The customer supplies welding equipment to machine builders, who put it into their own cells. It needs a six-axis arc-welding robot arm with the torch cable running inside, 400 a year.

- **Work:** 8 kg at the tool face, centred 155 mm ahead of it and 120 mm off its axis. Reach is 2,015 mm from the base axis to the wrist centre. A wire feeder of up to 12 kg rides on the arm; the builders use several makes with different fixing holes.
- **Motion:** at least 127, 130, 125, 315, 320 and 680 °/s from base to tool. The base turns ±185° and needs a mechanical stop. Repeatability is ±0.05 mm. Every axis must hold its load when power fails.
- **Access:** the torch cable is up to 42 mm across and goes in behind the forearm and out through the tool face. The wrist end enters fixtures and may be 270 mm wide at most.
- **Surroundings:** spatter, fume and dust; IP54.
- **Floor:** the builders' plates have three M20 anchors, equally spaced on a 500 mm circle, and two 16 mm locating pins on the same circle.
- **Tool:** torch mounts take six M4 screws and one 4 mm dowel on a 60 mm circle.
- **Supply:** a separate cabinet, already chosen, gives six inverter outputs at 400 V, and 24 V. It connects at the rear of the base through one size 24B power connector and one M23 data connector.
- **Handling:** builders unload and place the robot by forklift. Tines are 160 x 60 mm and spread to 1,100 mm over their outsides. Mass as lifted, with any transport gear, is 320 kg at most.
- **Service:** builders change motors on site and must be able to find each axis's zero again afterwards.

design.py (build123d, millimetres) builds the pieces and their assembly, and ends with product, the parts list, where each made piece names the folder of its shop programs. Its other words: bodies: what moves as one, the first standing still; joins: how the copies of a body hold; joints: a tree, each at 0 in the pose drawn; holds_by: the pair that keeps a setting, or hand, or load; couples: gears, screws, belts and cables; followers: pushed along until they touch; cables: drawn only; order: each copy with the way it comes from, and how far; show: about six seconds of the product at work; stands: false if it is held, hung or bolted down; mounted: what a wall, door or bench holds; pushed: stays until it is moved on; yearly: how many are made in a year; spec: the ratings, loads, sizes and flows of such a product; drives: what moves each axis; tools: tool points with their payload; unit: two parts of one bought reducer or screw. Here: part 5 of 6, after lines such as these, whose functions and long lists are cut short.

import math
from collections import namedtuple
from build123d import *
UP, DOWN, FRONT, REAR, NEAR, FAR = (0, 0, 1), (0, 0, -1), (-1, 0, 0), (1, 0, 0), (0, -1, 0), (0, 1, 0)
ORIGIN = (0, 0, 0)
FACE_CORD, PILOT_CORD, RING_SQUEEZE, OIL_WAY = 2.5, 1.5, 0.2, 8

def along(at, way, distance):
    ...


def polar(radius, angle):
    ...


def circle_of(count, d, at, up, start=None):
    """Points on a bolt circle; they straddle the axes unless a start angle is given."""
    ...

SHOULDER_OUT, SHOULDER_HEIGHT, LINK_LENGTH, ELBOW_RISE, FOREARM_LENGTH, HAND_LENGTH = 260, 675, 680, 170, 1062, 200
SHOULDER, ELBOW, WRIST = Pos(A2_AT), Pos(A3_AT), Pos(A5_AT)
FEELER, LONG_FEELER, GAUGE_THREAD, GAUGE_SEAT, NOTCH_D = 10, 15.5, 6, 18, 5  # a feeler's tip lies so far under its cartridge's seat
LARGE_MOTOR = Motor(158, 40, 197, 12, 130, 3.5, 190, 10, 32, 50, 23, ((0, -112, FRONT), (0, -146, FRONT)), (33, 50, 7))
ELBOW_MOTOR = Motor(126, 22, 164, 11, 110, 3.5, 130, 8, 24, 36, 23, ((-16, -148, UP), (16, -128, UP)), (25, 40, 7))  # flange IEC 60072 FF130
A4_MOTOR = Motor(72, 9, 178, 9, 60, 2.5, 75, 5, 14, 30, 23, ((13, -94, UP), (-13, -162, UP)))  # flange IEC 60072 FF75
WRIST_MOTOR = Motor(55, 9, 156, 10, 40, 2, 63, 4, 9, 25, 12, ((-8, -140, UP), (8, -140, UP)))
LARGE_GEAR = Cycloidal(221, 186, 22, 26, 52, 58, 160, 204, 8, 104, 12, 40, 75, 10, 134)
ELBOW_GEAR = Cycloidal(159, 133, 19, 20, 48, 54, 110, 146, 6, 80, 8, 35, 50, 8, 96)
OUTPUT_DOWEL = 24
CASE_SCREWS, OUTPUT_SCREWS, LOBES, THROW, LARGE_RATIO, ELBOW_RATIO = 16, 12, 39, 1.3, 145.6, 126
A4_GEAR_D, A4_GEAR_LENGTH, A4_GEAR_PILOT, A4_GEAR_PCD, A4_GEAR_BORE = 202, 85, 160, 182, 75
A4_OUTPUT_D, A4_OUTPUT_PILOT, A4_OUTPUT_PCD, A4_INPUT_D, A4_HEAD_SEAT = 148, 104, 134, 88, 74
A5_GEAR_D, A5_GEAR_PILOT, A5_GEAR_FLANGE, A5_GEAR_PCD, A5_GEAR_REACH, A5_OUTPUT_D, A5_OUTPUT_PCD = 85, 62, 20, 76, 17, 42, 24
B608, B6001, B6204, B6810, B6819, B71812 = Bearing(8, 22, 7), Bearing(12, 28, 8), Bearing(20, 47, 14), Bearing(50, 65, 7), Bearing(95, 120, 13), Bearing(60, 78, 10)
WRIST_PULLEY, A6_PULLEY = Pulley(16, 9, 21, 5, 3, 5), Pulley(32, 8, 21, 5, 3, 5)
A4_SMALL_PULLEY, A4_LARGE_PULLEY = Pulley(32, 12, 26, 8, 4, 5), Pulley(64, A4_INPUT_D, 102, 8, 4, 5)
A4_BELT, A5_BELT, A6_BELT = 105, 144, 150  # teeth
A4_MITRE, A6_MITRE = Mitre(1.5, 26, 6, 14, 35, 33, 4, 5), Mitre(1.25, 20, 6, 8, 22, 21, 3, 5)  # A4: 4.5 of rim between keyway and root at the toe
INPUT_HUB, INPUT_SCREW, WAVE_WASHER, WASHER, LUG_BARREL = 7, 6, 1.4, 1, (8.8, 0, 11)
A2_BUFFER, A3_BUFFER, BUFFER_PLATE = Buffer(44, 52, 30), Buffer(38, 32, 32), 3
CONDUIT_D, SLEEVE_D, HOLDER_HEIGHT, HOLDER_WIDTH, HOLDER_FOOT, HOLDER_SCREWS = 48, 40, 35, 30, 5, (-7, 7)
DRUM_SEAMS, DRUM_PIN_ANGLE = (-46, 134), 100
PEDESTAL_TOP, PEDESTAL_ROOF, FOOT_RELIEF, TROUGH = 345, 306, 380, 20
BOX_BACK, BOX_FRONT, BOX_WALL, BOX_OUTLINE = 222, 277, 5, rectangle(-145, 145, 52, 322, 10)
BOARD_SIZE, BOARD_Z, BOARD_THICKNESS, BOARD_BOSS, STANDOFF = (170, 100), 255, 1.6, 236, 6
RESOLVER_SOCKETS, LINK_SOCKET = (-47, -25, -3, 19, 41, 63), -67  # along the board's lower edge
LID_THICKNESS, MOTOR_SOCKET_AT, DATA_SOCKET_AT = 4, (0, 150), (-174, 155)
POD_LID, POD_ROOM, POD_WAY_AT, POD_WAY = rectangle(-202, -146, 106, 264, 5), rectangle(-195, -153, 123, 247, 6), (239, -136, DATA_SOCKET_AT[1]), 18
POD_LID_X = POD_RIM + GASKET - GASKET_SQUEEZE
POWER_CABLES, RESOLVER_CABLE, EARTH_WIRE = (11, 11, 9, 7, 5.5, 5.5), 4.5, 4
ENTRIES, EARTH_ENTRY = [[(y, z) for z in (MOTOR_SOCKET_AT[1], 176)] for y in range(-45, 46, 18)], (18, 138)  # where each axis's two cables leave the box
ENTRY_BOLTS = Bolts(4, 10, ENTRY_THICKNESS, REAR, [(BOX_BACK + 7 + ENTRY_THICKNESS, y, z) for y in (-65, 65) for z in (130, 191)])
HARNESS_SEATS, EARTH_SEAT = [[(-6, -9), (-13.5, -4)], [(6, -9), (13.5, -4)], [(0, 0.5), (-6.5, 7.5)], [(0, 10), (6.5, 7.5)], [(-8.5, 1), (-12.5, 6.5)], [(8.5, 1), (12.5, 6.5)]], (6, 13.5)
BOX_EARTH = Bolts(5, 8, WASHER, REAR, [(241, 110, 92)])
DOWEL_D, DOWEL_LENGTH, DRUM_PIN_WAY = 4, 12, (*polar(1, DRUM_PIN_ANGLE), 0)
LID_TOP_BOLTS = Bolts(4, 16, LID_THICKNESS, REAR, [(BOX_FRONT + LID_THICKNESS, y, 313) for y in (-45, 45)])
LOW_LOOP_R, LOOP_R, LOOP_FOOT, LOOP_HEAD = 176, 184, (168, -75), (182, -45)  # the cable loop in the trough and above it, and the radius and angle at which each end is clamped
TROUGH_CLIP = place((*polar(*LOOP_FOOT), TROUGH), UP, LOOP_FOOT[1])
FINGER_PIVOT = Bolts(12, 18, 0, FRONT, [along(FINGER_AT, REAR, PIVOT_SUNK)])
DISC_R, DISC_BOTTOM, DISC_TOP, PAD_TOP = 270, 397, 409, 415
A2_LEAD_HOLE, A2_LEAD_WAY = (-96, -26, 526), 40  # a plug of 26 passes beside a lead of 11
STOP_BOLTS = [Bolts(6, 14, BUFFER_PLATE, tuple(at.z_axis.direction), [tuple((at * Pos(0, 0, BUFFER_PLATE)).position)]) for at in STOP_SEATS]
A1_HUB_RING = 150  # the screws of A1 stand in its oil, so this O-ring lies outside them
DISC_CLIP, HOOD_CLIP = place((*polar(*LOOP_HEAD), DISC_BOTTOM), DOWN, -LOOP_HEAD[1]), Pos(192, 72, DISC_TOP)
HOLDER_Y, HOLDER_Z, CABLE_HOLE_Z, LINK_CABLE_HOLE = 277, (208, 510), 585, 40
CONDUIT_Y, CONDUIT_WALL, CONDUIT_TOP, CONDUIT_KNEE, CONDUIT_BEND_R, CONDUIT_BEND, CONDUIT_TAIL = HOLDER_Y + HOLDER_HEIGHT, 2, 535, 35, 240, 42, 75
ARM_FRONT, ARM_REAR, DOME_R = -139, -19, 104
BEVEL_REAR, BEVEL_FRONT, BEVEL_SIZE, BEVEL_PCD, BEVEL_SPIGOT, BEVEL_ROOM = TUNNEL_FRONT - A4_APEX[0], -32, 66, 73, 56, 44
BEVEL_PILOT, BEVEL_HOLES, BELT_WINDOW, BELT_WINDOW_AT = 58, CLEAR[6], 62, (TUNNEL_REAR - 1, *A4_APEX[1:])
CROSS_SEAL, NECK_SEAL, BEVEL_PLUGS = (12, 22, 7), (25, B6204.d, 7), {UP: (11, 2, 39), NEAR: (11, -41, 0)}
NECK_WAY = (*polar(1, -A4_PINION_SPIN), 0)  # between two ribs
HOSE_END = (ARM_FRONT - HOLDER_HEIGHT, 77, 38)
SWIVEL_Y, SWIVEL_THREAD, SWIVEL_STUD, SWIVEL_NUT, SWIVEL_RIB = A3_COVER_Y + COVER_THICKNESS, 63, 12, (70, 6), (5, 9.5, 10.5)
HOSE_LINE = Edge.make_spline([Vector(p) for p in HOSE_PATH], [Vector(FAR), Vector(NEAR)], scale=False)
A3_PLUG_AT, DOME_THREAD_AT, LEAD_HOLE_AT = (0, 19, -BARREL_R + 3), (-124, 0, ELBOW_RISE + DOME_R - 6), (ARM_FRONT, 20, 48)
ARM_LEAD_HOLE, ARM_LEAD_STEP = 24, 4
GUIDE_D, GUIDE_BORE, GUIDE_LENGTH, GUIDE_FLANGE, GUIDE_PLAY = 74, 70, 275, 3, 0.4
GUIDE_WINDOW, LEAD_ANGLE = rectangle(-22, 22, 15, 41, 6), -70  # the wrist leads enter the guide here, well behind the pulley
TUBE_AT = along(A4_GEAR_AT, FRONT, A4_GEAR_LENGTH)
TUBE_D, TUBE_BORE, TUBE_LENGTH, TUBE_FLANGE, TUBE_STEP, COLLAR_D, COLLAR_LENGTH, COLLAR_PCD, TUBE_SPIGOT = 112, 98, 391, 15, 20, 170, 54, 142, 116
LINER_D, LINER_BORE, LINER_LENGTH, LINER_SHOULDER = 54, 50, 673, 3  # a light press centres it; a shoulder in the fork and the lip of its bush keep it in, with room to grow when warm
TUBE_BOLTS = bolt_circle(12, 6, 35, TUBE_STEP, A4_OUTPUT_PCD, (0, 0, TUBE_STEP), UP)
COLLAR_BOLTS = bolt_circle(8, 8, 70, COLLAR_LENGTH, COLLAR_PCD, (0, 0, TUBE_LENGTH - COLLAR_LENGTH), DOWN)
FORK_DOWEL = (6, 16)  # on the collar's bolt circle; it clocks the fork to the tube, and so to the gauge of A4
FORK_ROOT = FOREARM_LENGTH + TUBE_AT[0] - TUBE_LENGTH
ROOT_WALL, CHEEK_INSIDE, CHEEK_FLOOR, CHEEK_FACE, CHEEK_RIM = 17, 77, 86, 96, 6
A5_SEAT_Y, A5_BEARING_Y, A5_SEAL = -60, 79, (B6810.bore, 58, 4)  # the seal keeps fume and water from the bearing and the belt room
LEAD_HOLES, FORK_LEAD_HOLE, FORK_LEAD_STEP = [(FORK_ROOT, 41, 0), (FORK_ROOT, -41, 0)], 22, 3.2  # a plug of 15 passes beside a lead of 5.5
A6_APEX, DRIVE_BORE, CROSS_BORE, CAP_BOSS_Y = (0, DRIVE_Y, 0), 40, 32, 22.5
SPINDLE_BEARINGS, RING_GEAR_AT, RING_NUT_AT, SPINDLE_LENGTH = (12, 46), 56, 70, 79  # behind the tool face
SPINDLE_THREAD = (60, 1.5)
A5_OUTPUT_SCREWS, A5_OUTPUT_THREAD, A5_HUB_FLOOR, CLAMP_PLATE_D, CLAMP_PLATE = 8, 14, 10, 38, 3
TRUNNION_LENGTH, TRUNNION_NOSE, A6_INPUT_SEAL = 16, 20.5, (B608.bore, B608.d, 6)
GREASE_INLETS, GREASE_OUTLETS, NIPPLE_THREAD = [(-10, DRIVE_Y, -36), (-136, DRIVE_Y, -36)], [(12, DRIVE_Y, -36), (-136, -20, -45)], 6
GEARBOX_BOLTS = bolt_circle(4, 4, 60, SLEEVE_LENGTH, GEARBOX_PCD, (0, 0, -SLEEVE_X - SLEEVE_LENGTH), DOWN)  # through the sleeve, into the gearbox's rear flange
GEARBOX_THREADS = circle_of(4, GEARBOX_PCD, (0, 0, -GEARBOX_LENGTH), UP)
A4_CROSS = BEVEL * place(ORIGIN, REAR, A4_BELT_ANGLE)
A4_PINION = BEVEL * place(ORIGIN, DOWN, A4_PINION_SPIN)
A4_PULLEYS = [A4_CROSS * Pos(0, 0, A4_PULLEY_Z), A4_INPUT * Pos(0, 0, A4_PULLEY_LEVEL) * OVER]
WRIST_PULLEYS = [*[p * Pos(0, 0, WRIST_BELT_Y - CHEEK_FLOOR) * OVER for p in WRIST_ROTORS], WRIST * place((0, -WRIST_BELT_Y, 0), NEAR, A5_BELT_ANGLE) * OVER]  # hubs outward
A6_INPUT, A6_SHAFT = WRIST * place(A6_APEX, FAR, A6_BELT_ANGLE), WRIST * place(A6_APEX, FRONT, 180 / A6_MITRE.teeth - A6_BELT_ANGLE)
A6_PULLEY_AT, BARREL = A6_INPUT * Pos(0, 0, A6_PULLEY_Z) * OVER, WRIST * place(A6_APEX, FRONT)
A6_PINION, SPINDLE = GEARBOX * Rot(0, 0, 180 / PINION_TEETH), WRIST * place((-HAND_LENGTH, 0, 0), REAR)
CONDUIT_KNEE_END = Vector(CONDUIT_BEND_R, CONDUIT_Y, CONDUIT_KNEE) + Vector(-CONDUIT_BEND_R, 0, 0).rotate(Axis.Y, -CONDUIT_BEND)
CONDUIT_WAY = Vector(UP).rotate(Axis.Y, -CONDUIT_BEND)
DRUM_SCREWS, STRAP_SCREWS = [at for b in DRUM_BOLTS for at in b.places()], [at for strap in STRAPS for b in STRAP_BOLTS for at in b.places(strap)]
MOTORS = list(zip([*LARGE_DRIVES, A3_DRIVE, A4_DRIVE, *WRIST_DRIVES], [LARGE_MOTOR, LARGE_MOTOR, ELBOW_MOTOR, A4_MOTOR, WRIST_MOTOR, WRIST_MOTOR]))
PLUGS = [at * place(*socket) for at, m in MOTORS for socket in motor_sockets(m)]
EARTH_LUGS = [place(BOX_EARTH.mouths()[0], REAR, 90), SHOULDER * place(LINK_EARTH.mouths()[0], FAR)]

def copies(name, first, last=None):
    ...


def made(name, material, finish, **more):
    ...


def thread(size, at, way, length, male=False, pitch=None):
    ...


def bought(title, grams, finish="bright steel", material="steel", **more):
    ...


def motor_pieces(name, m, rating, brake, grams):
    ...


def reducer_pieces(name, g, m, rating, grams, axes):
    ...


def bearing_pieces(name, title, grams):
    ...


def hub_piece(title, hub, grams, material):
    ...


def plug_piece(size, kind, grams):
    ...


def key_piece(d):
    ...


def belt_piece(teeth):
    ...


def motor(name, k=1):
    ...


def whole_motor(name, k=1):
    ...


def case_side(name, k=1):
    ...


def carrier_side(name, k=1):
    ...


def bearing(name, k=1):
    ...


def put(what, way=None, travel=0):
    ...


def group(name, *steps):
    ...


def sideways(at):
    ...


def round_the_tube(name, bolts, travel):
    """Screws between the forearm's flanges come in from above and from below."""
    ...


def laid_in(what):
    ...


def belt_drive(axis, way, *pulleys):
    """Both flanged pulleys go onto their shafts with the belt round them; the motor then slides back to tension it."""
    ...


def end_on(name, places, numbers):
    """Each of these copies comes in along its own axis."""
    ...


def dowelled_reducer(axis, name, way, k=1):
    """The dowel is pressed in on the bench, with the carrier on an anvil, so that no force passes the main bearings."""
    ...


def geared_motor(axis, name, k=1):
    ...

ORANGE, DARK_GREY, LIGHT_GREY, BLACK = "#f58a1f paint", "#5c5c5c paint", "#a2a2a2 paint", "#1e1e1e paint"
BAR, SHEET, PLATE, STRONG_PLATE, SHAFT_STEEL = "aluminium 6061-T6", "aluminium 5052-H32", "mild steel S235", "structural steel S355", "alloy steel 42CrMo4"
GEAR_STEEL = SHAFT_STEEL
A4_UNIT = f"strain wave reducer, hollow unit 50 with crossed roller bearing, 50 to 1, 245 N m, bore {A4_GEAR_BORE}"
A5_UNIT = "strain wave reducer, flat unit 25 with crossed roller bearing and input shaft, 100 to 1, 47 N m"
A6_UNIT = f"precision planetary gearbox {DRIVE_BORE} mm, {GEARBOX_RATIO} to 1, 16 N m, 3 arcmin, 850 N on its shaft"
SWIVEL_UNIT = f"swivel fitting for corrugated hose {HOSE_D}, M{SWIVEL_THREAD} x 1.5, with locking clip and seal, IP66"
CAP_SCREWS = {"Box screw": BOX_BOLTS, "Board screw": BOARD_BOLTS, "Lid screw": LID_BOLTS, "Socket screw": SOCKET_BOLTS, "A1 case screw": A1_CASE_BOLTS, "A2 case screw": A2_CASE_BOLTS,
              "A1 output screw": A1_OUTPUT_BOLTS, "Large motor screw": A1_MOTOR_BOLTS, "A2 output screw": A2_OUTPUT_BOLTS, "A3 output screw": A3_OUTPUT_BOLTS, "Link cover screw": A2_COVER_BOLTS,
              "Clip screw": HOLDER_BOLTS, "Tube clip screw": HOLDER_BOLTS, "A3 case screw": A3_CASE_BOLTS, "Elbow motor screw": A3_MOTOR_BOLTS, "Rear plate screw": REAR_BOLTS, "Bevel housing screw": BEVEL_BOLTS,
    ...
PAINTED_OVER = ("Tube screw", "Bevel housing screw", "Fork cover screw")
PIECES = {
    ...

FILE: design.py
    **made("Bearing sleeve", BAR, "aluminium"), **made("Spur pinion", GEAR_STEEL, "grey steel"), **made("Ring gear", GEAR_STEEL, "grey steel"), **made("Bearing cartridge", BAR, ORANGE),
    **made("Tool flange", SHAFT_STEEL, "blackened steel", threads=[thread(SPINDLE_THREAD[0], (0, 0, SPINDLE_LENGTH), DOWN, 10, True, SPINDLE_THREAD[1])]),
    **made("Flange spacer", SHAFT_STEEL, "bright steel"),
    **made("Ring nut", SHAFT_STEEL, "blackened steel", threads=[thread(SPINDLE_THREAD[0], (0, 0, RING_NUT_AT), UP, 8, False, SPINDLE_THREAD[1])]),
    **made("Feeder plate", PLATE, "#7a7a7a paint"), **made("Pod lid", PLATE, LIGHT_GREY), **made("Pod gasket", "foam", "black rubber"),
    **made("Zeroing pin", "hardened shaft steel", "bright steel"), **made("Clamp plate", "wear steel 450 HB", "blackened steel"),
    **motor_pieces("Large motor", LARGE_MOTOR, "400 V 3 kW, 9 N m at 3200 rpm, 6.4 A", 22, 13000), **motor_pieces("Elbow motor", ELBOW_MOTOR, "400 V 1.5 kW, 4.7 N m at 3000 rpm, 3.7 A", 13, 7500),
    **motor_pieces("A4 motor", A4_MOTOR, "400 V 1.2 kW, 2 N m at 5500 rpm, 2.9 A", 1.9, 3300), **motor_pieces("Wrist motor", WRIST_MOTOR, "400 V 0.45 kW, 0.7 N m at 6000 rpm, 1.7 A", 1.1, 1500),
    **reducer_pieces("Large reducer", LARGE_GEAR, LARGE_MOTOR, f"size 125, {LARGE_RATIO} to 1, 1225 N m", 13900, ["A1", "A2"]), **reducer_pieces("Elbow reducer", ELBOW_GEAR, ELBOW_MOTOR, f"size 42, {ELBOW_RATIO} to 1, 412 N m", 6300, ["A3"]),
    "A4 circular spline": bought(A4_UNIT, 4600, "#7a7a7a paint"), "A4 crossed roller bearing": bought(A4_UNIT, 520), "A4 seal": bought(A4_UNIT, 25, "black rubber", "rubber FKM"), "A4 wave generator": bought(A4_UNIT, 1860),
    "A4 flexspline": bought(A4_UNIT, 2700, threads=[thread(6, p, DOWN, 18) for p in circle_of(12, A4_OUTPUT_PCD, (0, 0, A4_GEAR_LENGTH), UP)]),
    "A5 circular spline": bought(A5_UNIT, 640), "A5 wave generator": bought(A5_UNIT, 190),
    "A5 flexspline": bought(A5_UNIT, 300, threads=[thread(5, p, DOWN, A5_OUTPUT_THREAD) for p in circle_of(A5_OUTPUT_SCREWS, A5_OUTPUT_PCD, (0, 0, A5_GEAR_REACH), UP)]),
    "A6 gearbox case": bought(A6_UNIT, 290, threads=[thread(GEARBOX_BOLTS.size, p, UP, 8) for p in GEARBOX_THREADS]), "A6 gearbox carrier": bought(A6_UNIT, 80), "A6 gearbox sun": bought(A6_UNIT, 18),
    **bearing_pieces("Cross bearing", "BEARING 6001", 21), **bearing_pieces("Neck bearing", "BEARING 6204", 106), **bearing_pieces("Small bearing", "BEARING 608", 12),
    **bearing_pieces("A4 input bearing", "thin section bearing 95 x 120 x 13, radial, greased, with shields, 19 kN", 300),
    **bearing_pieces("A5 bearing", "thin section bearing 50 x 65 x 7, radial, greased and sealed (2RS), 6.1 kN", 52), **bearing_pieces("Flange bearing", "angular contact bearing 71812, 60 x 78 x 10, 25 degrees, 12.7 kN", 100),
    "A4 mitre gear": hub_piece("hardened and lapped mitre gear, module 1.5", A4_MITRE, 88, "steel"), "A6 mitre gear": hub_piece("hardened and lapped mitre gear, module 1.25", A6_MITRE, 34, "steel"),
    "A4 small pulley": hub_piece("timing pulley T5", A4_SMALL_PULLEY, 70, "aluminium"), "A4 large pulley": hub_piece("timing pulley T5", A4_LARGE_PULLEY, 100, "aluminium"),
    "Wrist pulley": hub_piece("timing pulley T5", WRIST_PULLEY, 17, "aluminium"), "A6 pulley": hub_piece("timing pulley T5", A6_PULLEY, 68, "aluminium"),
    "A4 belt": belt_piece(A4_BELT), "A5 belt": belt_piece(A5_BELT), "A6 belt": belt_piece(A6_BELT),
    "Corrugated hose": bought("corrugated protective hose, 52 outside, 40 inside", 260, "#505050 plastic", "TPU", flexible=True),
    "Conduit clip": bought(f"hinged metal conduit clip for {CONDUIT_D} mm, with earthing teeth in jaws and foot", 135, BLACK, "aluminium"), "Tube clip": bought(f"hinged conduit clip for {SLEEVE_D} mm", 45, "black plastic", "PA6"),
    "Hose swivel body": bought(SWIVEL_UNIT, 45, "black plastic", "PA6", threads=[thread(SWIVEL_THREAD, ORIGIN, DOWN, SWIVEL_STUD, True, 1.5)]), "Hose swivel sleeve": bought(SWIVEL_UNIT, 30, "black plastic", "acetal (POM)"),
    "Swivel nut": bought(f"hex lock nut M{SWIVEL_THREAD}x1.5", 55, "nickel", "brass", threads=[thread(SWIVEL_THREAD, ORIGIN, UP, SWIVEL_NUT[1], pitch=1.5)]),
    "Conduit grommet": bought("edge grommet for tube 48 x 2", 5, "black rubber", "rubber EPDM"),
    **{f"{name} grommet": bought(f"split multi-hole sealing grommet for a {d} mm hole, IP54", grams, "black rubber", "rubber EPDM")
       for name, d, grams in (("Link", LINK_CABLE_HOLE, 40), ("Arm", ARM_LEAD_HOLE, 6), ("Fork", FORK_LEAD_HOLE, 3))},
    "Entry frame": bought("split cable entry frame for 13 leads, with strain relief, IP54", 65, "black plastic", "PA6"),
    "Blind grommet": bought("rubber grommet, blind, for a 25 mm hole, 25 x 19, 2 mm panel", 3.3, "black rubber", "rubber", flexible=True),
    **{f"{name} hub O-ring": {"bought": f"ORING {g.o_ring}x{FACE_CORD}"} for name, g in (("Large", LARGE_GEAR), ("Elbow", ELBOW_GEAR))},
    **{f"{name} pilot O-ring": {"bought": f"ORING {m.pilot}x{PILOT_CORD}"} for name, m in (("Large", LARGE_MOTOR), ("Elbow", ELBOW_MOTOR))},
    "A1 hub O-ring": {"bought": f"ORING {A1_HUB_RING}x{FACE_CORD}"}, "Nose O-ring": {"bought": f"ORING {BEVEL_ROOM}x{PILOT_CORD}"},
    **{name: bought("rotary shaft seal {} x {} x {}, type A, fkm".format(*sizes), grams, "black rubber", "rubber FKM") for name, sizes, grams in (("Cross shaft seal", CROSS_SEAL, 4), ("Neck seal", NECK_SEAL, 14))},
    **{name: bought("rotary shaft seal {} x {} x {}, nbr".format(*sizes), grams, "black rubber", "rubber NBR") for name, sizes, grams in (("A5 seal", A5_SEAL, 5), ("A6 input seal", A6_INPUT_SEAL, 3))},
    "Grease nipple": bought("flush lubricator DIN3405 A M6", 2, "zinc steel", threads=[thread(NIPPLE_THREAD, ORIGIN, DOWN, NIPPLE_THREAD, True)]),
    "Felt ring": bought("felt washer 52 x 60 x 2.5, oiled", 0.7, "#8a8478 plastic", "felt"), "Belt window cap": bought(f"sealing end cap {BELT_WINDOW} x 6, nbr", 17, ORANGE, "rubber NBR"),
    "Earth lug": bought("tubular cable lug, angled, M5, 4 mm2", 1.6, "tin", "copper, tinned"),
    "Wave washer": bought("wave spring washer for bearing 6001, 27.6 x 23 x 0.3, 40 N", 0.43, material="spring steel", flexible=True),
    "Finger pin": bought("shoulder screw 16 x 40, M12, ISO 7379, 12.9", 114, "blackened steel", threads=[thread(FINGER_PIVOT.size, ORIGIN, DOWN, FINGER_PIVOT.length, True)]),
    "Stop pin": bought("hardened dowel 25 x 100, vented for a blind hole", 382, material="hardened steel"),  # its vent flat is left off

    "Finger stop pin": bought("hardened dowel 20 x 70, vented for a blind hole", 171, material="hardened steel"),
    "Stop sleeve": bought("polyurethane buffer sleeve 25 x 31 x 32, 90 Shore A", 10, "black rubber", "rubber"),
    "Taper plug": bought("taper screw plug DIN906 M16x1.5, steel, hexagon socket 8", 12.3, "zinc steel", threads=[thread(16, ORIGIN, DOWN, 10, True)]),
    **{name: bought(f"polyurethane stop buffer {b.width} x {b.length} x {b.height} on a steel plate, 95 Shore A", grams, "#f58a1f plastic", "rubber")
       for name, b, grams in (("Buffer", A2_BUFFER, 120), ("Elbow buffer", A3_BUFFER, 45))},
    **{name: bought(f"gauge cartridge M6 for the zeroing probe, feeler {feeler}", 10, "zinc steel", threads=[thread(6, ORIGIN, DOWN, GAUGE_THREAD, True)])
       for name, feeler in (("Gauge cartridge", FEELER), ("Long gauge cartridge", LONG_FEELER))},
    "Bevel oil plug": bought("screw plug DIN908 M14x1.5, steel, hexagon socket 6, with captive seal", 18, ORANGE, threads=[thread(14, ORIGIN, DOWN, 12, True)]),
    "Oil plug": bought("screw plug DIN908 M16x1.5, steel, hexagon socket 8, with captive seal", 22, ORANGE, threads=[thread(16, ORIGIN, DOWN, 12, True)]),
    "Motor plug": plug_piece(23, "power, 630 V 28 A", 70), "Resolver plug": plug_piece(23, "signal, 12 pins, screened", 70),
    "Wrist plug": plug_piece(12, "power, M-coded, 630 V 8 A", 8), "Wrist resolver plug": plug_piece(12, "signal, A-coded, 8 pins, screened", 8),
    "Power socket": bought("heavy-duty bulkhead connector size 24B, 830 V 40 A, with brake and earth contacts", 330, "grey paint", "aluminium"),
    "Data socket": bought("panel connector M23, 12 pins, M20 thread", 60, "nickel", "zinc", threads=[thread(20, ORIGIN, DOWN, 10, True, 1.5)]),
    "Socket nut": bought("hex lock nut M20x1.5", 5, "nickel", "brass", threads=[thread(20, ORIGIN, UP, 3, pitch=1.5)]),
    "Standoff": bought("brass board pillar M3, 6 high, with stud", 1.5, "brass", "brass", threads=[thread(3, ORIGIN, DOWN, 6, True), thread(3, (0, 0, STANDOFF), DOWN, 5.2)]),
    "Flange seal": bought("rotary shaft seal 70 x 78 x 5, nbr", 8, "black rubber", "rubber NBR"), "Sealing cap": bought(f"sealing end cap {CROSS_BORE} x 4, nbr", 5, ORANGE, "rubber NBR"),
    "Barrel cap": bought(f"sealing end cap {DRIVE_BORE} x 4, nbr", 7, ORANGE, "rubber NBR"), "Mitre shim": bought("shim ring DIN988 8 x 14 x 1", 0.8),
    "A4 gear key": key_piece(A4_MITRE.bore), "A4 pulley key": key_piece(A4_SMALL_PULLEY.bore), "A6 key": key_piece(A6_MITRE.bore),
    "Side plate pin": bought("roll pin 2.5 x 12", 0.3, "blackened steel", "spring steel"),  # drawn shut
    "Key": key_piece(B71812.bore), "Circlip": bought("internal circlip DIN472 22 x 1", 1, "blackened steel", "spring steel", flexible=True),
    "Drum screw": {"bought": "ISO7380 M5x10"}, "Strap screw": {"bought": "ISO7380 M5x8"}, "Blanking screw": {"bought": "ISO4762 M6x8", "finish": "zinc steel"}, "Forklift screw": {"bought": "ISO7380 M10x30", "finish": "blackened steel"},
    "Lid top screw": {"bought": f"ISO10642 M{LID_TOP_BOLTS.size}x{LID_TOP_BOLTS.length}"}, "Fork dowel": {"bought": "ISO2338 {}x{}".format(*FORK_DOWEL)}, "Neck plug": {"bought": "ISO4026 M6x6"},
    "A4 set screw": {"bought": "ISO4026 M4x5"}, "Wrist set screw": {"bought": "ISO4026 M3x5"}, "Input gear screw": {"bought": "ISO4026 M6x6"},
    **{name: {"bought": f"ISO2338 {DOWEL_D}x{DOWEL_LENGTH}"} for name in ("A5 dowel", "Drum pin")}, "Bevel housing washer": {"bought": "ISO7089 M5", "finish": ORANGE},
    **{f"{name} hub {part}": {"bought": title} for name, g in (("Large", LARGE_GEAR), ("Elbow", ELBOW_GEAR))
       for part, title in (("dowel", f"ISO2338 {g.dowel}x{OUTPUT_DOWEL}"), ("washer", f"ISO7089 M{g.output_screw}"))},
    **{name: {"bought": f"ISO4762 M{b.size}x{b.length}", "finish": ORANGE if name in PAINTED_OVER else "blackened steel"} for name, b in CAP_SCREWS.items()}}

BODIES = {
    "base": ["Base frame-1"], "stop finger": ["Stop finger-1"],
    "column": ["Column-1", *carrier_side("Large", 1), *copies("A1 output screw", 12), *motor("Large", 1), *motor("Large", 2), *copies("Large motor screw", 8), *case_side("Large", 2), *copies("A2 case screw", 16),
               *copies("Forklift plate", 2), *copies("Fork pocket", 4), *copies("Forklift screw", 6), "Oil plug-1", "Gauge cartridge-1", "Long gauge cartridge-1", *copies("Motor plug", 2), *copies("Resolver plug", 2),
               "Stop pin-1", "Stop sleeve-1", *copies("Tube clip", 2, 3), *copies("Tube clip screw", 3, 6), "Taper plug-2", "A1 hub O-ring-1", *copies("Large pilot O-ring", 2),
               "Large hub dowel-1", *copies("Large hub washer", 12), *copies("Buffer", 3, 4), *copies("Buffer screw", 5, 6)],
    "link arm": ["Link arm-1", *carrier_side("Large", 2), *carrier_side("Elbow"), *copies("A2 output screw", 12), *copies("A3 output screw", 12), "Shoulder cover-1", "Elbow cover-1",
                 *copies("Link cover screw", 8), *copies("Buffer", 2), *copies("Elbow buffer", 2), *copies("Buffer screw", 4), *copies("Oil plug", 3, 4), "Conduit-1", *copies("Conduit grommet", 2), *copies("Conduit clip", 2), *copies("Clip screw", 4),
                 "Large hub O-ring-1", "Elbow hub O-ring-1", "Link grommet-1", "Earth lug-2", "Earth screw-2", "Hose swivel body-1", "Swivel nut-1",
                 "Large hub dowel-2", *copies("Large hub washer", 13, 24), "Elbow hub dowel-1", *copies("Elbow hub washer", 12)],
    "arm": ["Arm housing-1", *case_side("Elbow"), *copies("A3 case screw", 16), *motor("Elbow"), *copies("Elbow motor screw", 4), "Rear plate-1", *copies("Rear plate screw", 2), "Oil plug-2",
            "Feeder plate-1", *copies("Feeder plate screw", 2),
            "Gauge cartridge-2", "Blanking screw-1", "Conduit clip-3", *copies("Clip screw", 5, 6), "Corrugated hose-1", "Bevel housing-1", "Nose cap-1", *copies("Bevel housing screw", 4),
            *copies("Cross bearing outer ring", 2), "Neck bearing outer ring-1", *motor("A4"), *copies("A4 motor screw", 4), "Adapter ring-1", "A4 circular spline-1", "A4 crossed roller bearing-1", "A4 seal-1",
            *copies("A4 case screw", 8), "Liner bush-1", *copies("Liner bush screw", 4), *copies("Motor plug", 3, 4), *copies("Resolver plug", 3, 4), "Elbow pilot O-ring-1", "Arm grommet-1",
            *copies("Bevel housing washer", 4), "Wave washer-1", "Belt window cap-1", "A4 belt-1", "Lead guide-1", "Nose O-ring-1", "Cross shaft seal-1", "Neck seal-1", *copies("Bevel oil plug", 2),
            "Neck plug-1", "A4 input bearing outer ring-1", "Hose swivel sleeve-1"],
    "forearm": ["Forearm tube-1", "A4 flexspline-1", *copies("Tube screw", 12), *copies("Collar screw", 8), "Liner-1", "Fork-1", "Side plate-1", *copies("Cover gasket", 2), *copies("Fork cover", 2),
                *copies("Fork cover screw", 6), *copies("Motor plate", 2), *copies("Motor plate screw", 4), *motor("Wrist", 1), *motor("Wrist", 2), *copies("Wrist motor screw", 8), *copies("Wrist plug", 2),
                "A5 circular spline-1", *copies("A5 case screw", 8), "A5 bearing outer ring-1", *copies("Long gauge cartridge", 2, 3), "A5 belt-1", "A6 belt-1", *copies("Fork grommet", 2),
                *copies("Wrist resolver plug", 2), *copies("Side plate pin", 2), "Blanking screw-2", "Fork dowel-1", "A5 seal-1"],
    "head": ["Wrist head-1", "A5 flexspline-1", *copies("A5 output screw", A5_OUTPUT_SCREWS), "Trunnion-1", *copies("Trunnion screw", 4), "A5 bearing inner ring-1", *copies("Small bearing outer ring", 4), *copies("Circlip", 2),
             "Bearing sleeve-1", *copies("Lock screw", 2), "Sealing cap-1", "Barrel cap-1", "A6 gearbox case-1", "Bearing cartridge-1", *copies("Cartridge screw", 8), *copies("Flange bearing outer ring", 2),
             "Flange seal-1", "Felt ring-1", "Gauge cartridge-3", "A5 dowel-1", *copies("Gearbox screw", 4), "Clamp plate-1", "A6 input seal-1", *copies("Grease nipple", 2), *copies("Blanking screw", 3, 4)],
    "flange": ["Tool flange-1", "Flange spacer-1", *copies("Flange bearing inner ring", 2), "Key-1", "Ring gear-1", "Ring nut-1", "Wrist set screw-7"],
    **{f"A{axis} rotor": [rotor, f"A{axis} input gear-1", f"Input gear screw-{axis}"] for axis, rotor in enumerate(("Large motor rotor-1", "Large motor rotor-2", "Elbow motor rotor-1"), 1)},
    "A4 input": ["A4 wave generator-1", "A4 large pulley-1", "A4 set screw-4", "A4 input bearing inner ring-1"],
    "A4 cross shaft": ["A4 cross shaft-1", "A4 mitre gear-1", "A4 small pulley-1", *copies("Cross bearing inner ring", 2), "A4 set screw-1", "A4 set screw-3", "A4 gear key-1", "A4 pulley key-1"],
    "A4 rotor": ["A4 motor rotor-1", "A4 pinion shaft-1", "A4 mitre gear-2", "Neck bearing inner ring-1", "A4 set screw-2", "A4 set screw-5", "A4 gear key-2", "Mitre shim-3"],
    "A5 input": ["A5 wave generator-1", "Wrist pulley-3", "Wrist set screw-3"], "A5 rotor": ["Wrist motor rotor-1", "Wrist pulley-1", "Wrist set screw-1"],
    "A6 pinion": ["A6 gearbox carrier-1", "Spur pinion-1"],
    "A6 drive shaft": ["A6 drive shaft-1", "A6 gearbox sun-1", "A6 mitre gear-2", *copies("Small bearing inner ring", 3, 4), "Wrist set screw-6", "Mitre shim-2", *copies("A6 key", 3, 4)],
    "A6 input": ["A6 input shaft-1", "A6 mitre gear-1", "A6 pulley-1", *copies("Small bearing inner ring", 2), *copies("Wrist set screw", 4, 5), "Mitre shim-1", *copies("A6 key", 2)],
    "A6 rotor": ["Wrist motor rotor-2", "Wrist pulley-2", "Wrist set screw-2"]}

JOINS = [
    *[[f"Fork pocket-{k}", f"Forklift plate-{(k + 1) // 2}", "weld"] for k in range(1, 5)],  # MAG fillet welds
    ["Conduit-1", "Conduit clip-1", "clamp"], ["Conduit-1", "Conduit clip-2", "clamp"], ["Corrugated hose-1", "Conduit clip-3", "clamp"], ["Corrugated hose-1", "Hose swivel sleeve-1", "clamp"],
    ["Circlip-1", "Trunnion-1", "snap"], ["Circlip-2", "Bearing sleeve-1", "snap"], ["Blind grommet-1", "Drum-1", "snap"],
    *[[a, b, "glue"] for a, b in (("Stop sleeve-1", "Stop pin-1"), ("Felt ring-1", "Wrist head-1"),
                                  ("Side plate-1", "Fork-1"), ("Cover gasket-1", "Fork cover-1"), ("Cover gasket-2", "Fork cover-2"))],
    *[[f"{name} hub dowel-{k}", f"{name} reducer carrier-{k}", "press"] for name, k in (("Large", 1), ("Large", 2), ("Elbow", 1))],
    *[[a, b, "press"] for a, b in (
        ("Stop pin-1", "Column-1"), ("Finger stop pin-1", "Base frame-1"), ("Finger stop pin-2", "Base frame-1"), ("Drum pin-1", "Base frame-1"), ("Belt window cap-1", "Arm housing-1"),
        ("Link grommet-1", "Link arm-1"), ("Arm grommet-1", "Arm housing-1"), ("Fork grommet-1", "Fork-1"), ("Fork grommet-2", "Fork-1"), ("Spur pinion-1", "A6 gearbox carrier-1"),
        ("Zeroing pin-1", "Base frame-1"), ("Fork dowel-1", "Forearm tube-1"), ("A4 input bearing inner ring-1", "A4 wave generator-1"), ("A5 seal-1", "Fork-1"), ("A6 input seal-1", "Trunnion-1"),
        ("Cross shaft seal-1", "Bevel housing-1"), ("Neck seal-1", "Bevel housing-1"), ("Side plate pin-1", "Fork-1"), ("Side plate pin-2", "Fork-1"),
        ("Conduit grommet-1", "Conduit-1"), ("Conduit grommet-2", "Conduit-1"), ("Liner-1", "Fork-1"), ("A5 bearing outer ring-1", "Fork-1"), ("Flange seal-1", "Bearing cartridge-1"),
        ("Sealing cap-1", "Wrist head-1"), ("Barrel cap-1", "Wrist head-1"), ("Cross bearing inner ring-1", "A4 cross shaft-1"), ("Cross bearing inner ring-2", "A4 cross shaft-1"),
        ("Neck bearing inner ring-1", "A4 pinion shaft-1"), ("Small bearing inner ring-1", "A6 input shaft-1"), ("Small bearing inner ring-2", "A6 input shaft-1"),
        ("Small bearing inner ring-3", "A6 drive shaft-1"), ("Small bearing inner ring-4", "A6 drive shaft-1"))]]

ORDER = [
    put("Base frame-1"), put("Taper plug-1", FAR, 30), dowelled_reducer(1, "Large", UP), put("@A1 reducer", UP, 80), put(copies("A1 case screw", 16), UP, 60),
    put("Zeroing pin-1", UP, 80), put(copies("Finger stop pin", 2), FRONT, 70), put("Stop finger-1", FRONT, 30), put("Finger pin-1", FRONT, 70), put("Tube clip-1", UP, 70), put(copies("Tube clip screw", 2), UP, 90),
    put("Drum-1", UP, 420), put("Drum pin-1", DRUM_PIN_WAY, 20), *end_on("Drum screw", DRUM_SCREWS, (1, 2, 3, 4)), put("Blind grommet-1", FAR, 20),
    put("Connection box-1", REAR, 90), put(copies("Box screw", 4), REAR, 80), put(["Entry frame-1", "Earth lug-1"], REAR, 60), put([*copies("Entry frame screw", 4), "Earth screw-1"], REAR, 60),
    put(copies("Standoff", 6), REAR, 60), put("Resolver board-1", REAR, 60), put(copies("Board screw", 6), REAR, 60), put("Lid gasket-1", REAR, 20),
    group("lid", put("Box lid-1"), put("Power socket-1", REAR, 30), put(copies("Socket screw", 4), REAR, 40)), put("@lid", REAR, 40), put([*copies("Lid screw", 7), *copies("Lid top screw", 2)], REAR, 30),
    group("pod lid", put("Pod lid-1"), put("Data socket-1", REAR, 30), put("Socket nut-1", FRONT, 20)), put("Pod gasket-1", REAR, 30), put("@pod lid", REAR, 40), put(copies("Pod screw", 4), REAR, 40),
    put("Hatch gasket-1", REAR, 20), put("Board hatch-1", REAR, 20), put(copies("Hatch screw", 4), REAR, 30),
    group("column", put("Column-1"), put(["Stop pin-1", "Tube clip-2", "A1 hub O-ring-1"], DOWN, 60), put("Stop sleeve-1", DOWN, 50), put("Taper plug-2", FAR, 30),
          put(copies("Tube clip screw", 3, 4), DOWN, 90), put("Tube clip-3", UP, 30), put(copies("Tube clip screw", 5, 6), UP, 90), put("Gauge cartridge-1", UP, 200),
          *[step for k, b in enumerate(STOP_BOLTS) for step in (put(f"Buffer-{3 + k}", FAR, 60), put(f"Buffer screw-{5 + k}", b.up, 50))]),
    put("@column", UP, 120), put(copies("Large hub washer", 12), UP, 340), put(copies("A1 output screw", 12), UP, 340), geared_motor(1, "Large"), put("@A1 motor", UP, 420), put(copies("Large motor screw", 4), UP, 300),
    dowelled_reducer(2, "Large", FAR, 2), put("@A2 reducer", FAR, 200), put(copies("A2 case screw", 16), FAR, 90),
    geared_motor(2, "Large", 2), put("@A2 motor", NEAR, 90), put(copies("Large motor screw", 5, 8), NEAR, 230), put("Oil plug-1", UP, 30), put("Long gauge cartridge-1", NEAR, 30),
    group("link arm", put("Link arm-1"), put([*copies("Oil plug", 3, 4), "Earth lug-2"], FAR, 160), put("Earth screw-2", FAR, 160), put(["Large hub O-ring-1", "Elbow hub O-ring-1"], NEAR, 30),
          *[step for k, way in ((1, FRONT), (2, REAR)) for step in (put([f"Buffer-{k}", f"Elbow buffer-{k}"], way, 20), put(copies("Buffer screw", 2 * k - 1, 2 * k), way, 50))],
          put(copies("Conduit clip", 2), FAR, 20), put(copies("Clip screw", 4), FAR, 90)),
    put("@link arm", FAR, 80), put(copies("Large hub washer", 13, 24), FAR, 180), put(copies("A2 output screw", 12), FAR, 180),
    group("bevel drive",
          group("cross shaft", put("A4 cross shaft-1"), put("A4 gear key-1", sideways(A4_CROSS), 20), put("A4 mitre gear-1", REAR, 100), put("A4 set screw-1", sideways(A4_CROSS), 20),
                put(bearing("Cross", 1), FRONT, 20), put(bearing("Cross", 2), REAR, 50)),
          put("Bevel housing-1"), put("Wave washer-1", FRONT, 80), put("@cross shaft", FRONT, 110), put("Cross shaft seal-1", REAR, 40), put("A4 pulley key-1", sideways(A4_CROSS), 20),
          put("A4 small pulley-1", REAR, 30), put("A4 set screw-3", sideways(A4_CROSS), 20), put("Bevel oil plug-1", UP, 20), put("Bevel oil plug-2", NEAR, 20)),
    group("A4 pinion", put("A4 pinion shaft-1"), put("Neck seal-1", UP, 50), put(bearing("Neck"), UP, 40),  # a tube over the socket drives the seal into the neck
          put("A4 gear key-2", sideways(A4_PINION), 20), put("A4 mitre gear-2", UP, 30), put("A4 set screw-2", sideways(A4_PINION), 20)),
    group("A4 reducer", put(["A4 circular spline-1", "A4 crossed roller bearing-1", "A4 seal-1", "A4 flexspline-1", "A4 wave generator-1"]), put(bearing("A4 input"), REAR, 60),
          put("A4 large pulley-1", REAR, 40), put("A4 set screw-4", sideways(A4_PULLEYS[1]), 20)),
    group("arm", put("Arm housing-1"), dowelled_reducer(3, "Elbow", FAR), put("@A3 reducer", FAR, 140), put(copies("A3 case screw", 16), FAR, 90),
          geared_motor(3, "Elbow"), put("@A3 motor", NEAR, 60), put(copies("Elbow motor screw", 4), NEAR, 200), put("Oil plug-2", DOWN, 30), put(["Gauge cartridge-2", "Blanking screw-1"], UP, 20),
          put("Conduit clip-3", FRONT, 20), put(copies("Clip screw", 5, 6), FRONT, 90),
          put("Adapter ring-1", FRONT, 130), put("@A4 reducer", FRONT, 200), put(copies("A4 case screw", 8), FRONT, 170), laid_in("A4 belt-1"), put("@bevel drive", FRONT, 220),
          put("Nose O-ring-1", FRONT, 70), put("Nose cap-1", FRONT, 130), put(copies("Bevel housing washer", 4), FRONT, 110), put(copies("Bevel housing screw", 4), FRONT, 200),
          put("@A4 pinion", DOWN, 130), put("Mitre shim-3", DOWN, 50), put(whole_motor("A4"), DOWN, 50), put(copies("A4 motor screw", 4), DOWN, 200), put("A4 set screw-5", NECK_WAY, 40), put("Neck plug-1", NECK_WAY, 20),
          put("Belt window cap-1", REAR, 20), put("Lead guide-1", REAR, 290),
          group("rear plate", put("Rear plate-1"), put("Feeder plate-1", FRONT, 20), put(copies("Feeder plate screw", 2), REAR, 30)), put("@rear plate", REAR, 20), put(copies("Rear plate screw", 2), REAR, 30)),
    put("@arm", NEAR, 60), put(copies("Elbow hub washer", 12), FAR, 170), put(copies("A3 output screw", 12), FAR, 170), put("Shoulder cover-1", FAR, 20), put(copies("Link cover screw", 4), FAR, 20),
    put("Forearm tube-1", FRONT, 30), *round_the_tube("Tube screw", TUBE_BOLTS, -50), put("Long gauge cartridge-2", FRONT, 30),
    put("Fork dowel-1", FRONT, 20), put("Fork-1", FRONT, 30), *round_the_tube("Collar screw", COLLAR_BOLTS, 90),
    put("Conduit-1", DOWN, 330), put("Conduit grommet-1", UP, 20), put("Conduit grommet-2", tuple(-CONDUIT_WAY), 20),
    # The leads are now drawn in from the base, one by one with their plugs on: through conduit, link arm, swivel and hose, and on through arm, tube and fork. The split grommets and the liner follow them.
    group("elbow cover", put("Elbow cover-1"), put(["Hose swivel body-1", "Hose swivel sleeve-1"], FAR, 30), put("Swivel nut-1", NEAR, 20)),
    put("@elbow cover", FAR, 30), put(copies("Link cover screw", 5, 8), FAR, 20), laid_in("Corrugated hose-1"),
    put("Link grommet-1", FAR, 50), put("Arm grommet-1", FRONT, 20), put(copies("Fork grommet", 2), FRONT, 30),
    put("Liner-1", REAR, 700), put("Liner bush-1", REAR, 20), put(copies("Liner bush screw", 4), REAR, 30),
    put("Blanking screw-2", UP, 20), put("A5 seal-1", FAR, 30), put(bearing("A5"), FAR, 30), put("Wrist head-1", FRONT, 120), put("Long gauge cartridge-3", NEAR, 40),
    group("A5 reducer", put(["A5 circular spline-1", "A5 flexspline-1", "A5 wave generator-1"]), put("A5 dowel-1", FAR, 20)),
    put("@A5 reducer", NEAR, 70), put(copies("A5 case screw", 8), NEAR, 50), put("Clamp plate-1", REAR, 70),
    {"put": copies("A5 output screw", A5_OUTPUT_SCREWS), "path": [[0, 32, 0], [70, 0, 0]]},  # set in from the slot; the driver reaches them through the cross bore
    put("Sealing cap-1", FAR, 80),
    group("A6 drive",
          group("A6 drive shaft", put("A6 drive shaft-1"), put(bearing("Small", 3), REAR, 40), put(bearing("Small", 4), FRONT, 40), put("A6 key-4", sideways(A6_SHAFT), 20)),
          group("A6 gearbox", put(["A6 gearbox case-1", "A6 gearbox carrier-1", "A6 gearbox sun-1"]), put("Spur pinion-1", FRONT, 20)),
          put("Bearing sleeve-1"), put("@A6 drive shaft", FRONT, 80), put("Circlip-2", FRONT, 30), put("@A6 gearbox", FRONT, 30), put(copies("Gearbox screw", 4), REAR, 80),
          put("Mitre shim-2", REAR, 20), put("A6 key-3", sideways(A6_SHAFT), 20), put("A6 mitre gear-2", REAR, 20), put("Wrist set screw-6", sideways(A6_SHAFT), 20)),
    put("@A6 drive", REAR, 175), put(copies("Lock screw", 2), DOWN, 50), put("Barrel cap-1", REAR, 30),
    group("trunnion",
          group("A6 input shaft", put("A6 input shaft-1"), put(bearing("Small", 1), NEAR, 40), put(bearing("Small", 2), FAR, 40)),
          put("Trunnion-1"), put("@A6 input shaft", FAR, 50), put("Circlip-1", FAR, 40), put("A6 input seal-1", FAR, 40), put("Mitre shim-1", NEAR, 20), put(copies("A6 key", 2), sideways(A6_INPUT), 20),
          put("A6 mitre gear-1", NEAR, 20), put("Wrist set screw-5", sideways(A6_INPUT), 20)),
    put("@trunnion", FAR, 60), put(copies("Trunnion screw", 4), FAR, 40),
    group("spindle", put("Bearing cartridge-1"), put(bearing("Flange", 1), FRONT, 30), put("Flange seal-1", FRONT, 20), put("Tool flange-1", FRONT, 90),
          put("Flange spacer-1", REAR, 70), put(bearing("Flange", 2), REAR, 45), put("Key-1", sideways(SPINDLE), 20), put("Ring gear-1", REAR, 40), put("Ring nut-1", REAR, 20),
          put("Wrist set screw-7", sideways(SPINDLE), 20)),
    put("Felt ring-1", FRONT, 90), put("@spindle", FRONT, 90), put(copies("Cartridge screw", 8), FRONT, 30), put(["Gauge cartridge-3", *copies("Grease nipple", 2), *copies("Blanking screw", 3, 4)], DOWN, 30),
    *[step for k, way in ((1, NEAR), (2, FAR)) for step in (
        put(f"Motor plate-{k}", way, 30), put(copies("Motor plate screw", 2 * k - 1, 2 * k), way, 30),
        put(whole_motor("Wrist", k), (0, -way[1], 0), 240), put(copies("Wrist motor screw", 4 * k - 3, 4 * k), way, 30))],
    *belt_drive(5, NEAR, "Wrist pulley-1", "Wrist pulley-3"), *belt_drive(6, FAR, "Wrist pulley-2", "A6 pulley-1"),
    *[put(f"Wrist set screw-{k}", sideways(at), 20) for k, at in enumerate([*WRIST_PULLEYS, A6_PULLEY_AT], 1)], put(copies("Side plate pin", 2), FAR, 30), put("Side plate-1", FAR, 30),
    *[step for k, way in ((1, NEAR), (2, FAR)) for step in (
        group(f"fork cover {k}", put(f"Fork cover-{k}"), put(f"Cover gasket-{k}", (0, -way[1], 0), 10)), put(f"@fork cover {k}", way, 30), put(copies("Fork cover screw", 3 * k - 2, 3 * k), way, 40))],
    *end_on("Motor plug", PLUGS[0::2], (1, 2, 4)), *end_on("Resolver plug", PLUGS[1::2], (1, 2, 4)), *end_on("Wrist plug", PLUGS[8::2], (1, 2)), *end_on("Wrist resolver plug", PLUGS[9::2], (1, 2)),
    {"put": ["Motor plug-3", "Resolver plug-3"], "path": [[0, 15, 0], [0, 0, -60], [200, 0, 0]]},
    group("drum shell", put("Drum shell-1"), put(copies("Drum strap", 2), UP, 30), *end_on("Strap screw", STRAP_SCREWS, (1, 4))),
    put("@drum shell", (*polar(1, DRUM_SEAMS[1] + 90), 0), 260), *end_on("Drum screw", DRUM_SCREWS, (5, 6)), *end_on("Strap screw", STRAP_SCREWS, (2, 3)),  # once the cable loop is in its clips
    *[step for k, way in ((1, NEAR), (2, FAR)) for step in (
        group(f"forklift bracket {k}", put(f"Forklift plate-{k}"), put(copies("Fork pocket", 2 * k - 1, 2 * k), DOWN, 20)), put(f"@forklift bracket {k}", way, 200))],
    put(copies("Forklift screw", 6), UP, 40)]


def stations(body, frame, *points):
    return [(body, (frame * Pos(at)).position, Vector(way).normalized()) for at, way in points]


def in_drum(body, angle, z, onward, rise=0, r=LOOP_R):
    return stations(body, Location(), ((*polar(r, angle), z), (*polar(onward, angle + 90), rise)))


def in_clip(body, clip, onward):
    return stations(body, clip, *[((0, onward * y, HOLDER_HEIGHT), clip.y_axis.direction * onward) for y in (-HOLDER_WIDTH / 2, HOLDER_WIDTH / 2)])


def in_bundle(route, seat, across=REAR):
    """The way of one lead that keeps its seat (u, v) in the harness."""
    across, points = Vector(across), []
    for k, (body, at, way) in enumerate(route):
        turn = route[max(k - 1, 0)][2].cross(way)
        if turn.length > 1e-6:
            across = across.rotate(Axis(ORIGIN, turn), route[k - 1][2].get_angle(way))
        across = (across - way * across.dot(way)).normalized()
        points.append((body, at + across * seat[0] + way.cross(across) * seat[1], way))
    return points


def cable(d, points, finish="black rubber"):
    return {"d": d, "finish": finish, "through": [[body, [round(v, 1) for v in at], [round(v, 3) for v in way]] for body, at, way in points]}


# The harness: a rolling loop in the drum takes up A1, a free loop A2, the hose swivels on A3, and the wrist leads wind onto the liner as A4 turns.
LINER_GAP_R, FLOOR = (LINER_D + GUIDE_BORE) / 4, Location()
LOW_RUN, HIGH_RUN = TROUGH + HOLDER_HEIGHT, DISC_BOTTOM - HOLDER_HEIGHT
DRUM_LOOP = [*in_clip("base", TROUGH_CLIP, -1), *[s for a in (-130, -185) for s in in_drum("base", a, LOW_RUN, -1, r=LOW_LOOP_R)], *in_drum("base", -232, (LOW_RUN + HIGH_RUN) / 2, 0, 1),
             *[s for a in (-185, -140, -95) for s in in_drum("column", a, HIGH_RUN, 1)], *in_clip("column", DISC_CLIP, -1)]
COLUMN_SLOT = stations("column", FLOOR, ((188, 12, 403), (0, 3, 4)))
SHOULDER_LOOP = [*in_clip("column", HOOD_CLIP, 1), *stations("column", FLOOR, ((180, 440, 460), FAR), ((80, 540, 460), FRONT), ((-20, 440, 460), NEAR))]  # 860 long; the ends of A2 take 800
UP_THE_LINK = stations("link arm", SHOULDER, (along(CONDUIT_KNEE_END, CONDUIT_WAY, -CONDUIT_TAIL), CONDUIT_WAY), (CONDUIT_KNEE_END, CONDUIT_WAY), ((0, CONDUIT_Y, CONDUIT_KNEE), UP),
                       ((0, CONDUIT_Y, CONDUIT_TOP), UP), ((0, 262, CABLE_HOLE_Z), NEAR), ((0, 218, CABLE_HOLE_Z), NEAR), ((0, 170, (CABLE_HOLE_Z + LINK_LENGTH) / 2), UP), ((0, 218, LINK_LENGTH), FAR))
IN_THE_HOSE = stations("arm", ELBOW, *[(HOSE_LINE @ (k / 12), HOSE_LINE % (k / 12)) for k in range(13)], (along(HOSE_END, NEAR, HOLDER_WIDTH / 2), NEAR))


def round_the_well(k):
    x, y, z = along(A2_LEAD_HOLE, UP, 3 - 9 * k)
    return stations("column", FLOOR, ((180 - 9 * k, 36, 466), (0, 1, 3)), ((164 - 4 * k, 82, 516), (-2, 2, 2)), ((110, 101, z + 14), FRONT), ((50, 101, z + 14), FRONT), ((0, 101, z), FRONT), ((x, 0, z), NEAR), ((x, y - 80, z), NEAR))


def round_the_liner(first, last, wind, r):
    """A lead winds on round the liner and back, which gives it the slack for A4."""
    points = [Vector(FORK_ROOT + 10 + (TUBE_LENGTH - 20) * (1 - k / 6), *polar(r, first + (last - first) * k / 6 + wind * math.sin(math.pi * k / 6) ** 2)) for k in range(7)]
    return [(at, after - before) for before, at, after in zip(points, points[1:], points[2:])]


def to_the_wrist(side, k):
    """Through the arm's web and the lead guide, along the tube and out between the wrist motors."""
    y, z, out = LEAD_HOLE_AT[1] + side * ARM_LEAD_STEP, LEAD_HOLE_AT[2] + (1 - 2 * k) * ARM_LEAD_STEP, (1 - 2 * k) * FORK_LEAD_STEP
    angle = LEAD_ANGLE + side * (10 + 18 * k)
    u, v = polar(LINER_GAP_R, angle)
    return [*stations("arm", ELBOW, ((ARM_FRONT - 2, y, z), REAR), ((-118, y, z), REAR), ((-80, y, z + 32), (1, 0, 1)), ((-44, (y + 3 * u) / 4, ELBOW_RISE + v - 17), UP),
                      ((-61, u, ELBOW_RISE + v), FRONT), ((TUBE_AT[0] - 10, u, ELBOW_RISE + v), FRONT)),
            *stations("forearm", WRIST, *round_the_liner(angle, 90 * (side - 1), 90 * side, 41 + out), ((FORK_ROOT + 10, side * (41 + out), 0), FRONT),
                      ((FORK_ROOT - ROOT_WALL + 2, side * (41 + out), 0), FRONT), ((351, side * (41 + out), side * 21), (0, 0, side)))]


# For each axis: the ways of its power and resolver cable from the harness to the plugs
BRANCHES = [[stations("column", FLOOR, ((192, 32 - 9 * k, 466), (0, 1, 3)), ((175, 80, 520 + 12 * k), (-1, 2, 4))) for k in (0, 1)],
            [round_the_well(k) for k in (0, 1)],
            [stations("arm", ELBOW, ((-178 - 8 * k, 5, 34), NEAR), ((-170 - 8 * k, -45, -15), (1, 0, -4)), ((-70, -48 + 8 * k, -82), REAR)) for k in (0, 1)],
            [stations("arm", ELBOW, (at, NEAR)) for at in ((-196, -92, 66), (-224, -116, 22))],
            *[[to_the_wrist(side, k) for k in (0, 1)] for side in (-1, 1)]]
INTO_THE_COLUMN = in_drum("base", -36, 112, -1, -0.8) + DRUM_LOOP + COLUMN_SLOT
SOCKET_BACK, BOARD_EDGE = BOX_FRONT + LID_THICKNESS - 12, (BOARD_BOSS + STANDOFF + BOARD_THICKNESS + 2.4, BOARD_Z - BOARD_SIZE[1] / 2)


def from_socket(y, z):
    return stations("base", FLOOR, ((SOCKET_BACK, y, z), FRONT), ((BOX_BACK, y, z), FRONT))


def motor_cables(axis):
    power, (y, z) = ENTRIES[axis]
    starts = [from_socket(*power), stations("base", FLOOR, ((BOARD_EDGE[0], RESOLVER_SOCKETS[axis], BOARD_EDGE[1]), DOWN), ((BOARD_EDGE[0] + 2, y, z + 14), DOWN),
                                            ((ENTRY_BOLTS.at[0][0], y, z), FRONT), ((BOX_BACK + 6, y, z), FRONT))]
    trunks = [in_bundle(INTO_THE_COLUMN + SHOULDER_LOOP, seat) + in_bundle(UP_THE_LINK + IN_THE_HOSE, seat, FAR) if axis > 1 else in_bundle(INTO_THE_COLUMN, seat) for seat in HARNESS_SEATS[axis]]
    ends = [[(("column", "arm", "forearm")[axis // 2], (at * Pos(0, 0, 1.1 * MOTORS[axis][1].plug)).position, -at.z_axis.direction)] for at in PLUGS[2 * axis:2 * axis + 2]]
    return [cable(size, start + trunk + branch + end) for size, start, trunk, branch, end in zip((POWER_CABLES[axis], RESOLVER_CABLE), starts, trunks, BRANCHES[axis], ends)]


def earth_wires():
    box, link = ([(body, (at * Pos(LUG_BARREL)).position, -at.z_axis.direction)] for body, at in zip(("base", "link arm"), EARTH_LUGS))
    to_box = stations("base", FLOOR, ((SOCKET_BACK, 50, 161), FRONT), ((251, 68, 161), FAR), ((268, BOX_EARTH.at[0][1], 119), DOWN))
    to_link = from_socket(*EARTH_ENTRY) + in_bundle(INTO_THE_COLUMN + SHOULDER_LOOP, EARTH_SEAT) + in_bundle(UP_THE_LINK[:6], EARTH_SEAT, FAR) + stations("link arm", SHOULDER, ((22, 176, 622), UP))
    return [cable(EARTH_WIRE, way, "#8fb52a plastic") for way in (to_box + box, to_link + link)]


# Rails, all from the controller's cabinet, which is left out:
#   motors: six servo amplifiers, 3 x 400 V, peak 16 A (A1, A2), 10 A (A3), 6 A (A4), 4 A (A5, A6), and earth, through the power socket
#   brakes: the safe brake output, 24 V DC, 3.5 A in all, through the power socket; the brakes close by spring
#   logic: 24 V DC, 0.3 A, through the data socket to J7 of the resolver board, which makes its own 12 V, 5 V and 3.3 V; each resolver takes 25 mA at 3 V from an amplifier of its own
# Each motor has a power cable (three phases, earth and its brake's pair) from the power socket, and a screened resolver cable (excitation, sine, cosine and
# the winding sensor) from J1 to J6 of the resolver board. The stop buttons are on the pendant and the cabinet: they cut the amplifiers and the brake output.
# The cabinet holds the fuses. Column, arm and fork are earthed through their motors; the base and the link arm, which carry none, have a 4 mm2 wire each.
# The conduit is earthed to the link arm by its two metal clips, whose teeth cut through the paint.
CABLES = [*[lead for axis in range(6) for lead in motor_cables(axis)], *earth_wires(),
          cable(6, stations("base", FLOOR, ((BOARD_EDGE[0], LINK_SOCKET, BOARD_EDGE[1]), DOWN), *[(along(POD_WAY_AT, way, 20), NEAR) for way in (FAR, NEAR)],
                            ((POD_LID_X + LID_THICKNESS - 10, *DATA_SOCKET_AT), REAR))),
          cable(SLEEVE_D, DRUM_LOOP, "#383838 plastic"), cable(SLEEVE_D, SHOULDER_LOOP + UP_THE_LINK[:1], "#383838 plastic")]  # the last two are the protective tubes round the loops

product = {
    "name": "Six-axis hollow-wrist arc-welding robot, 8 kg, 2015 mm",
    "yearly": 400,
    "pieces": PIECES,
    "bodies": BODIES,
    "joins": JOINS,
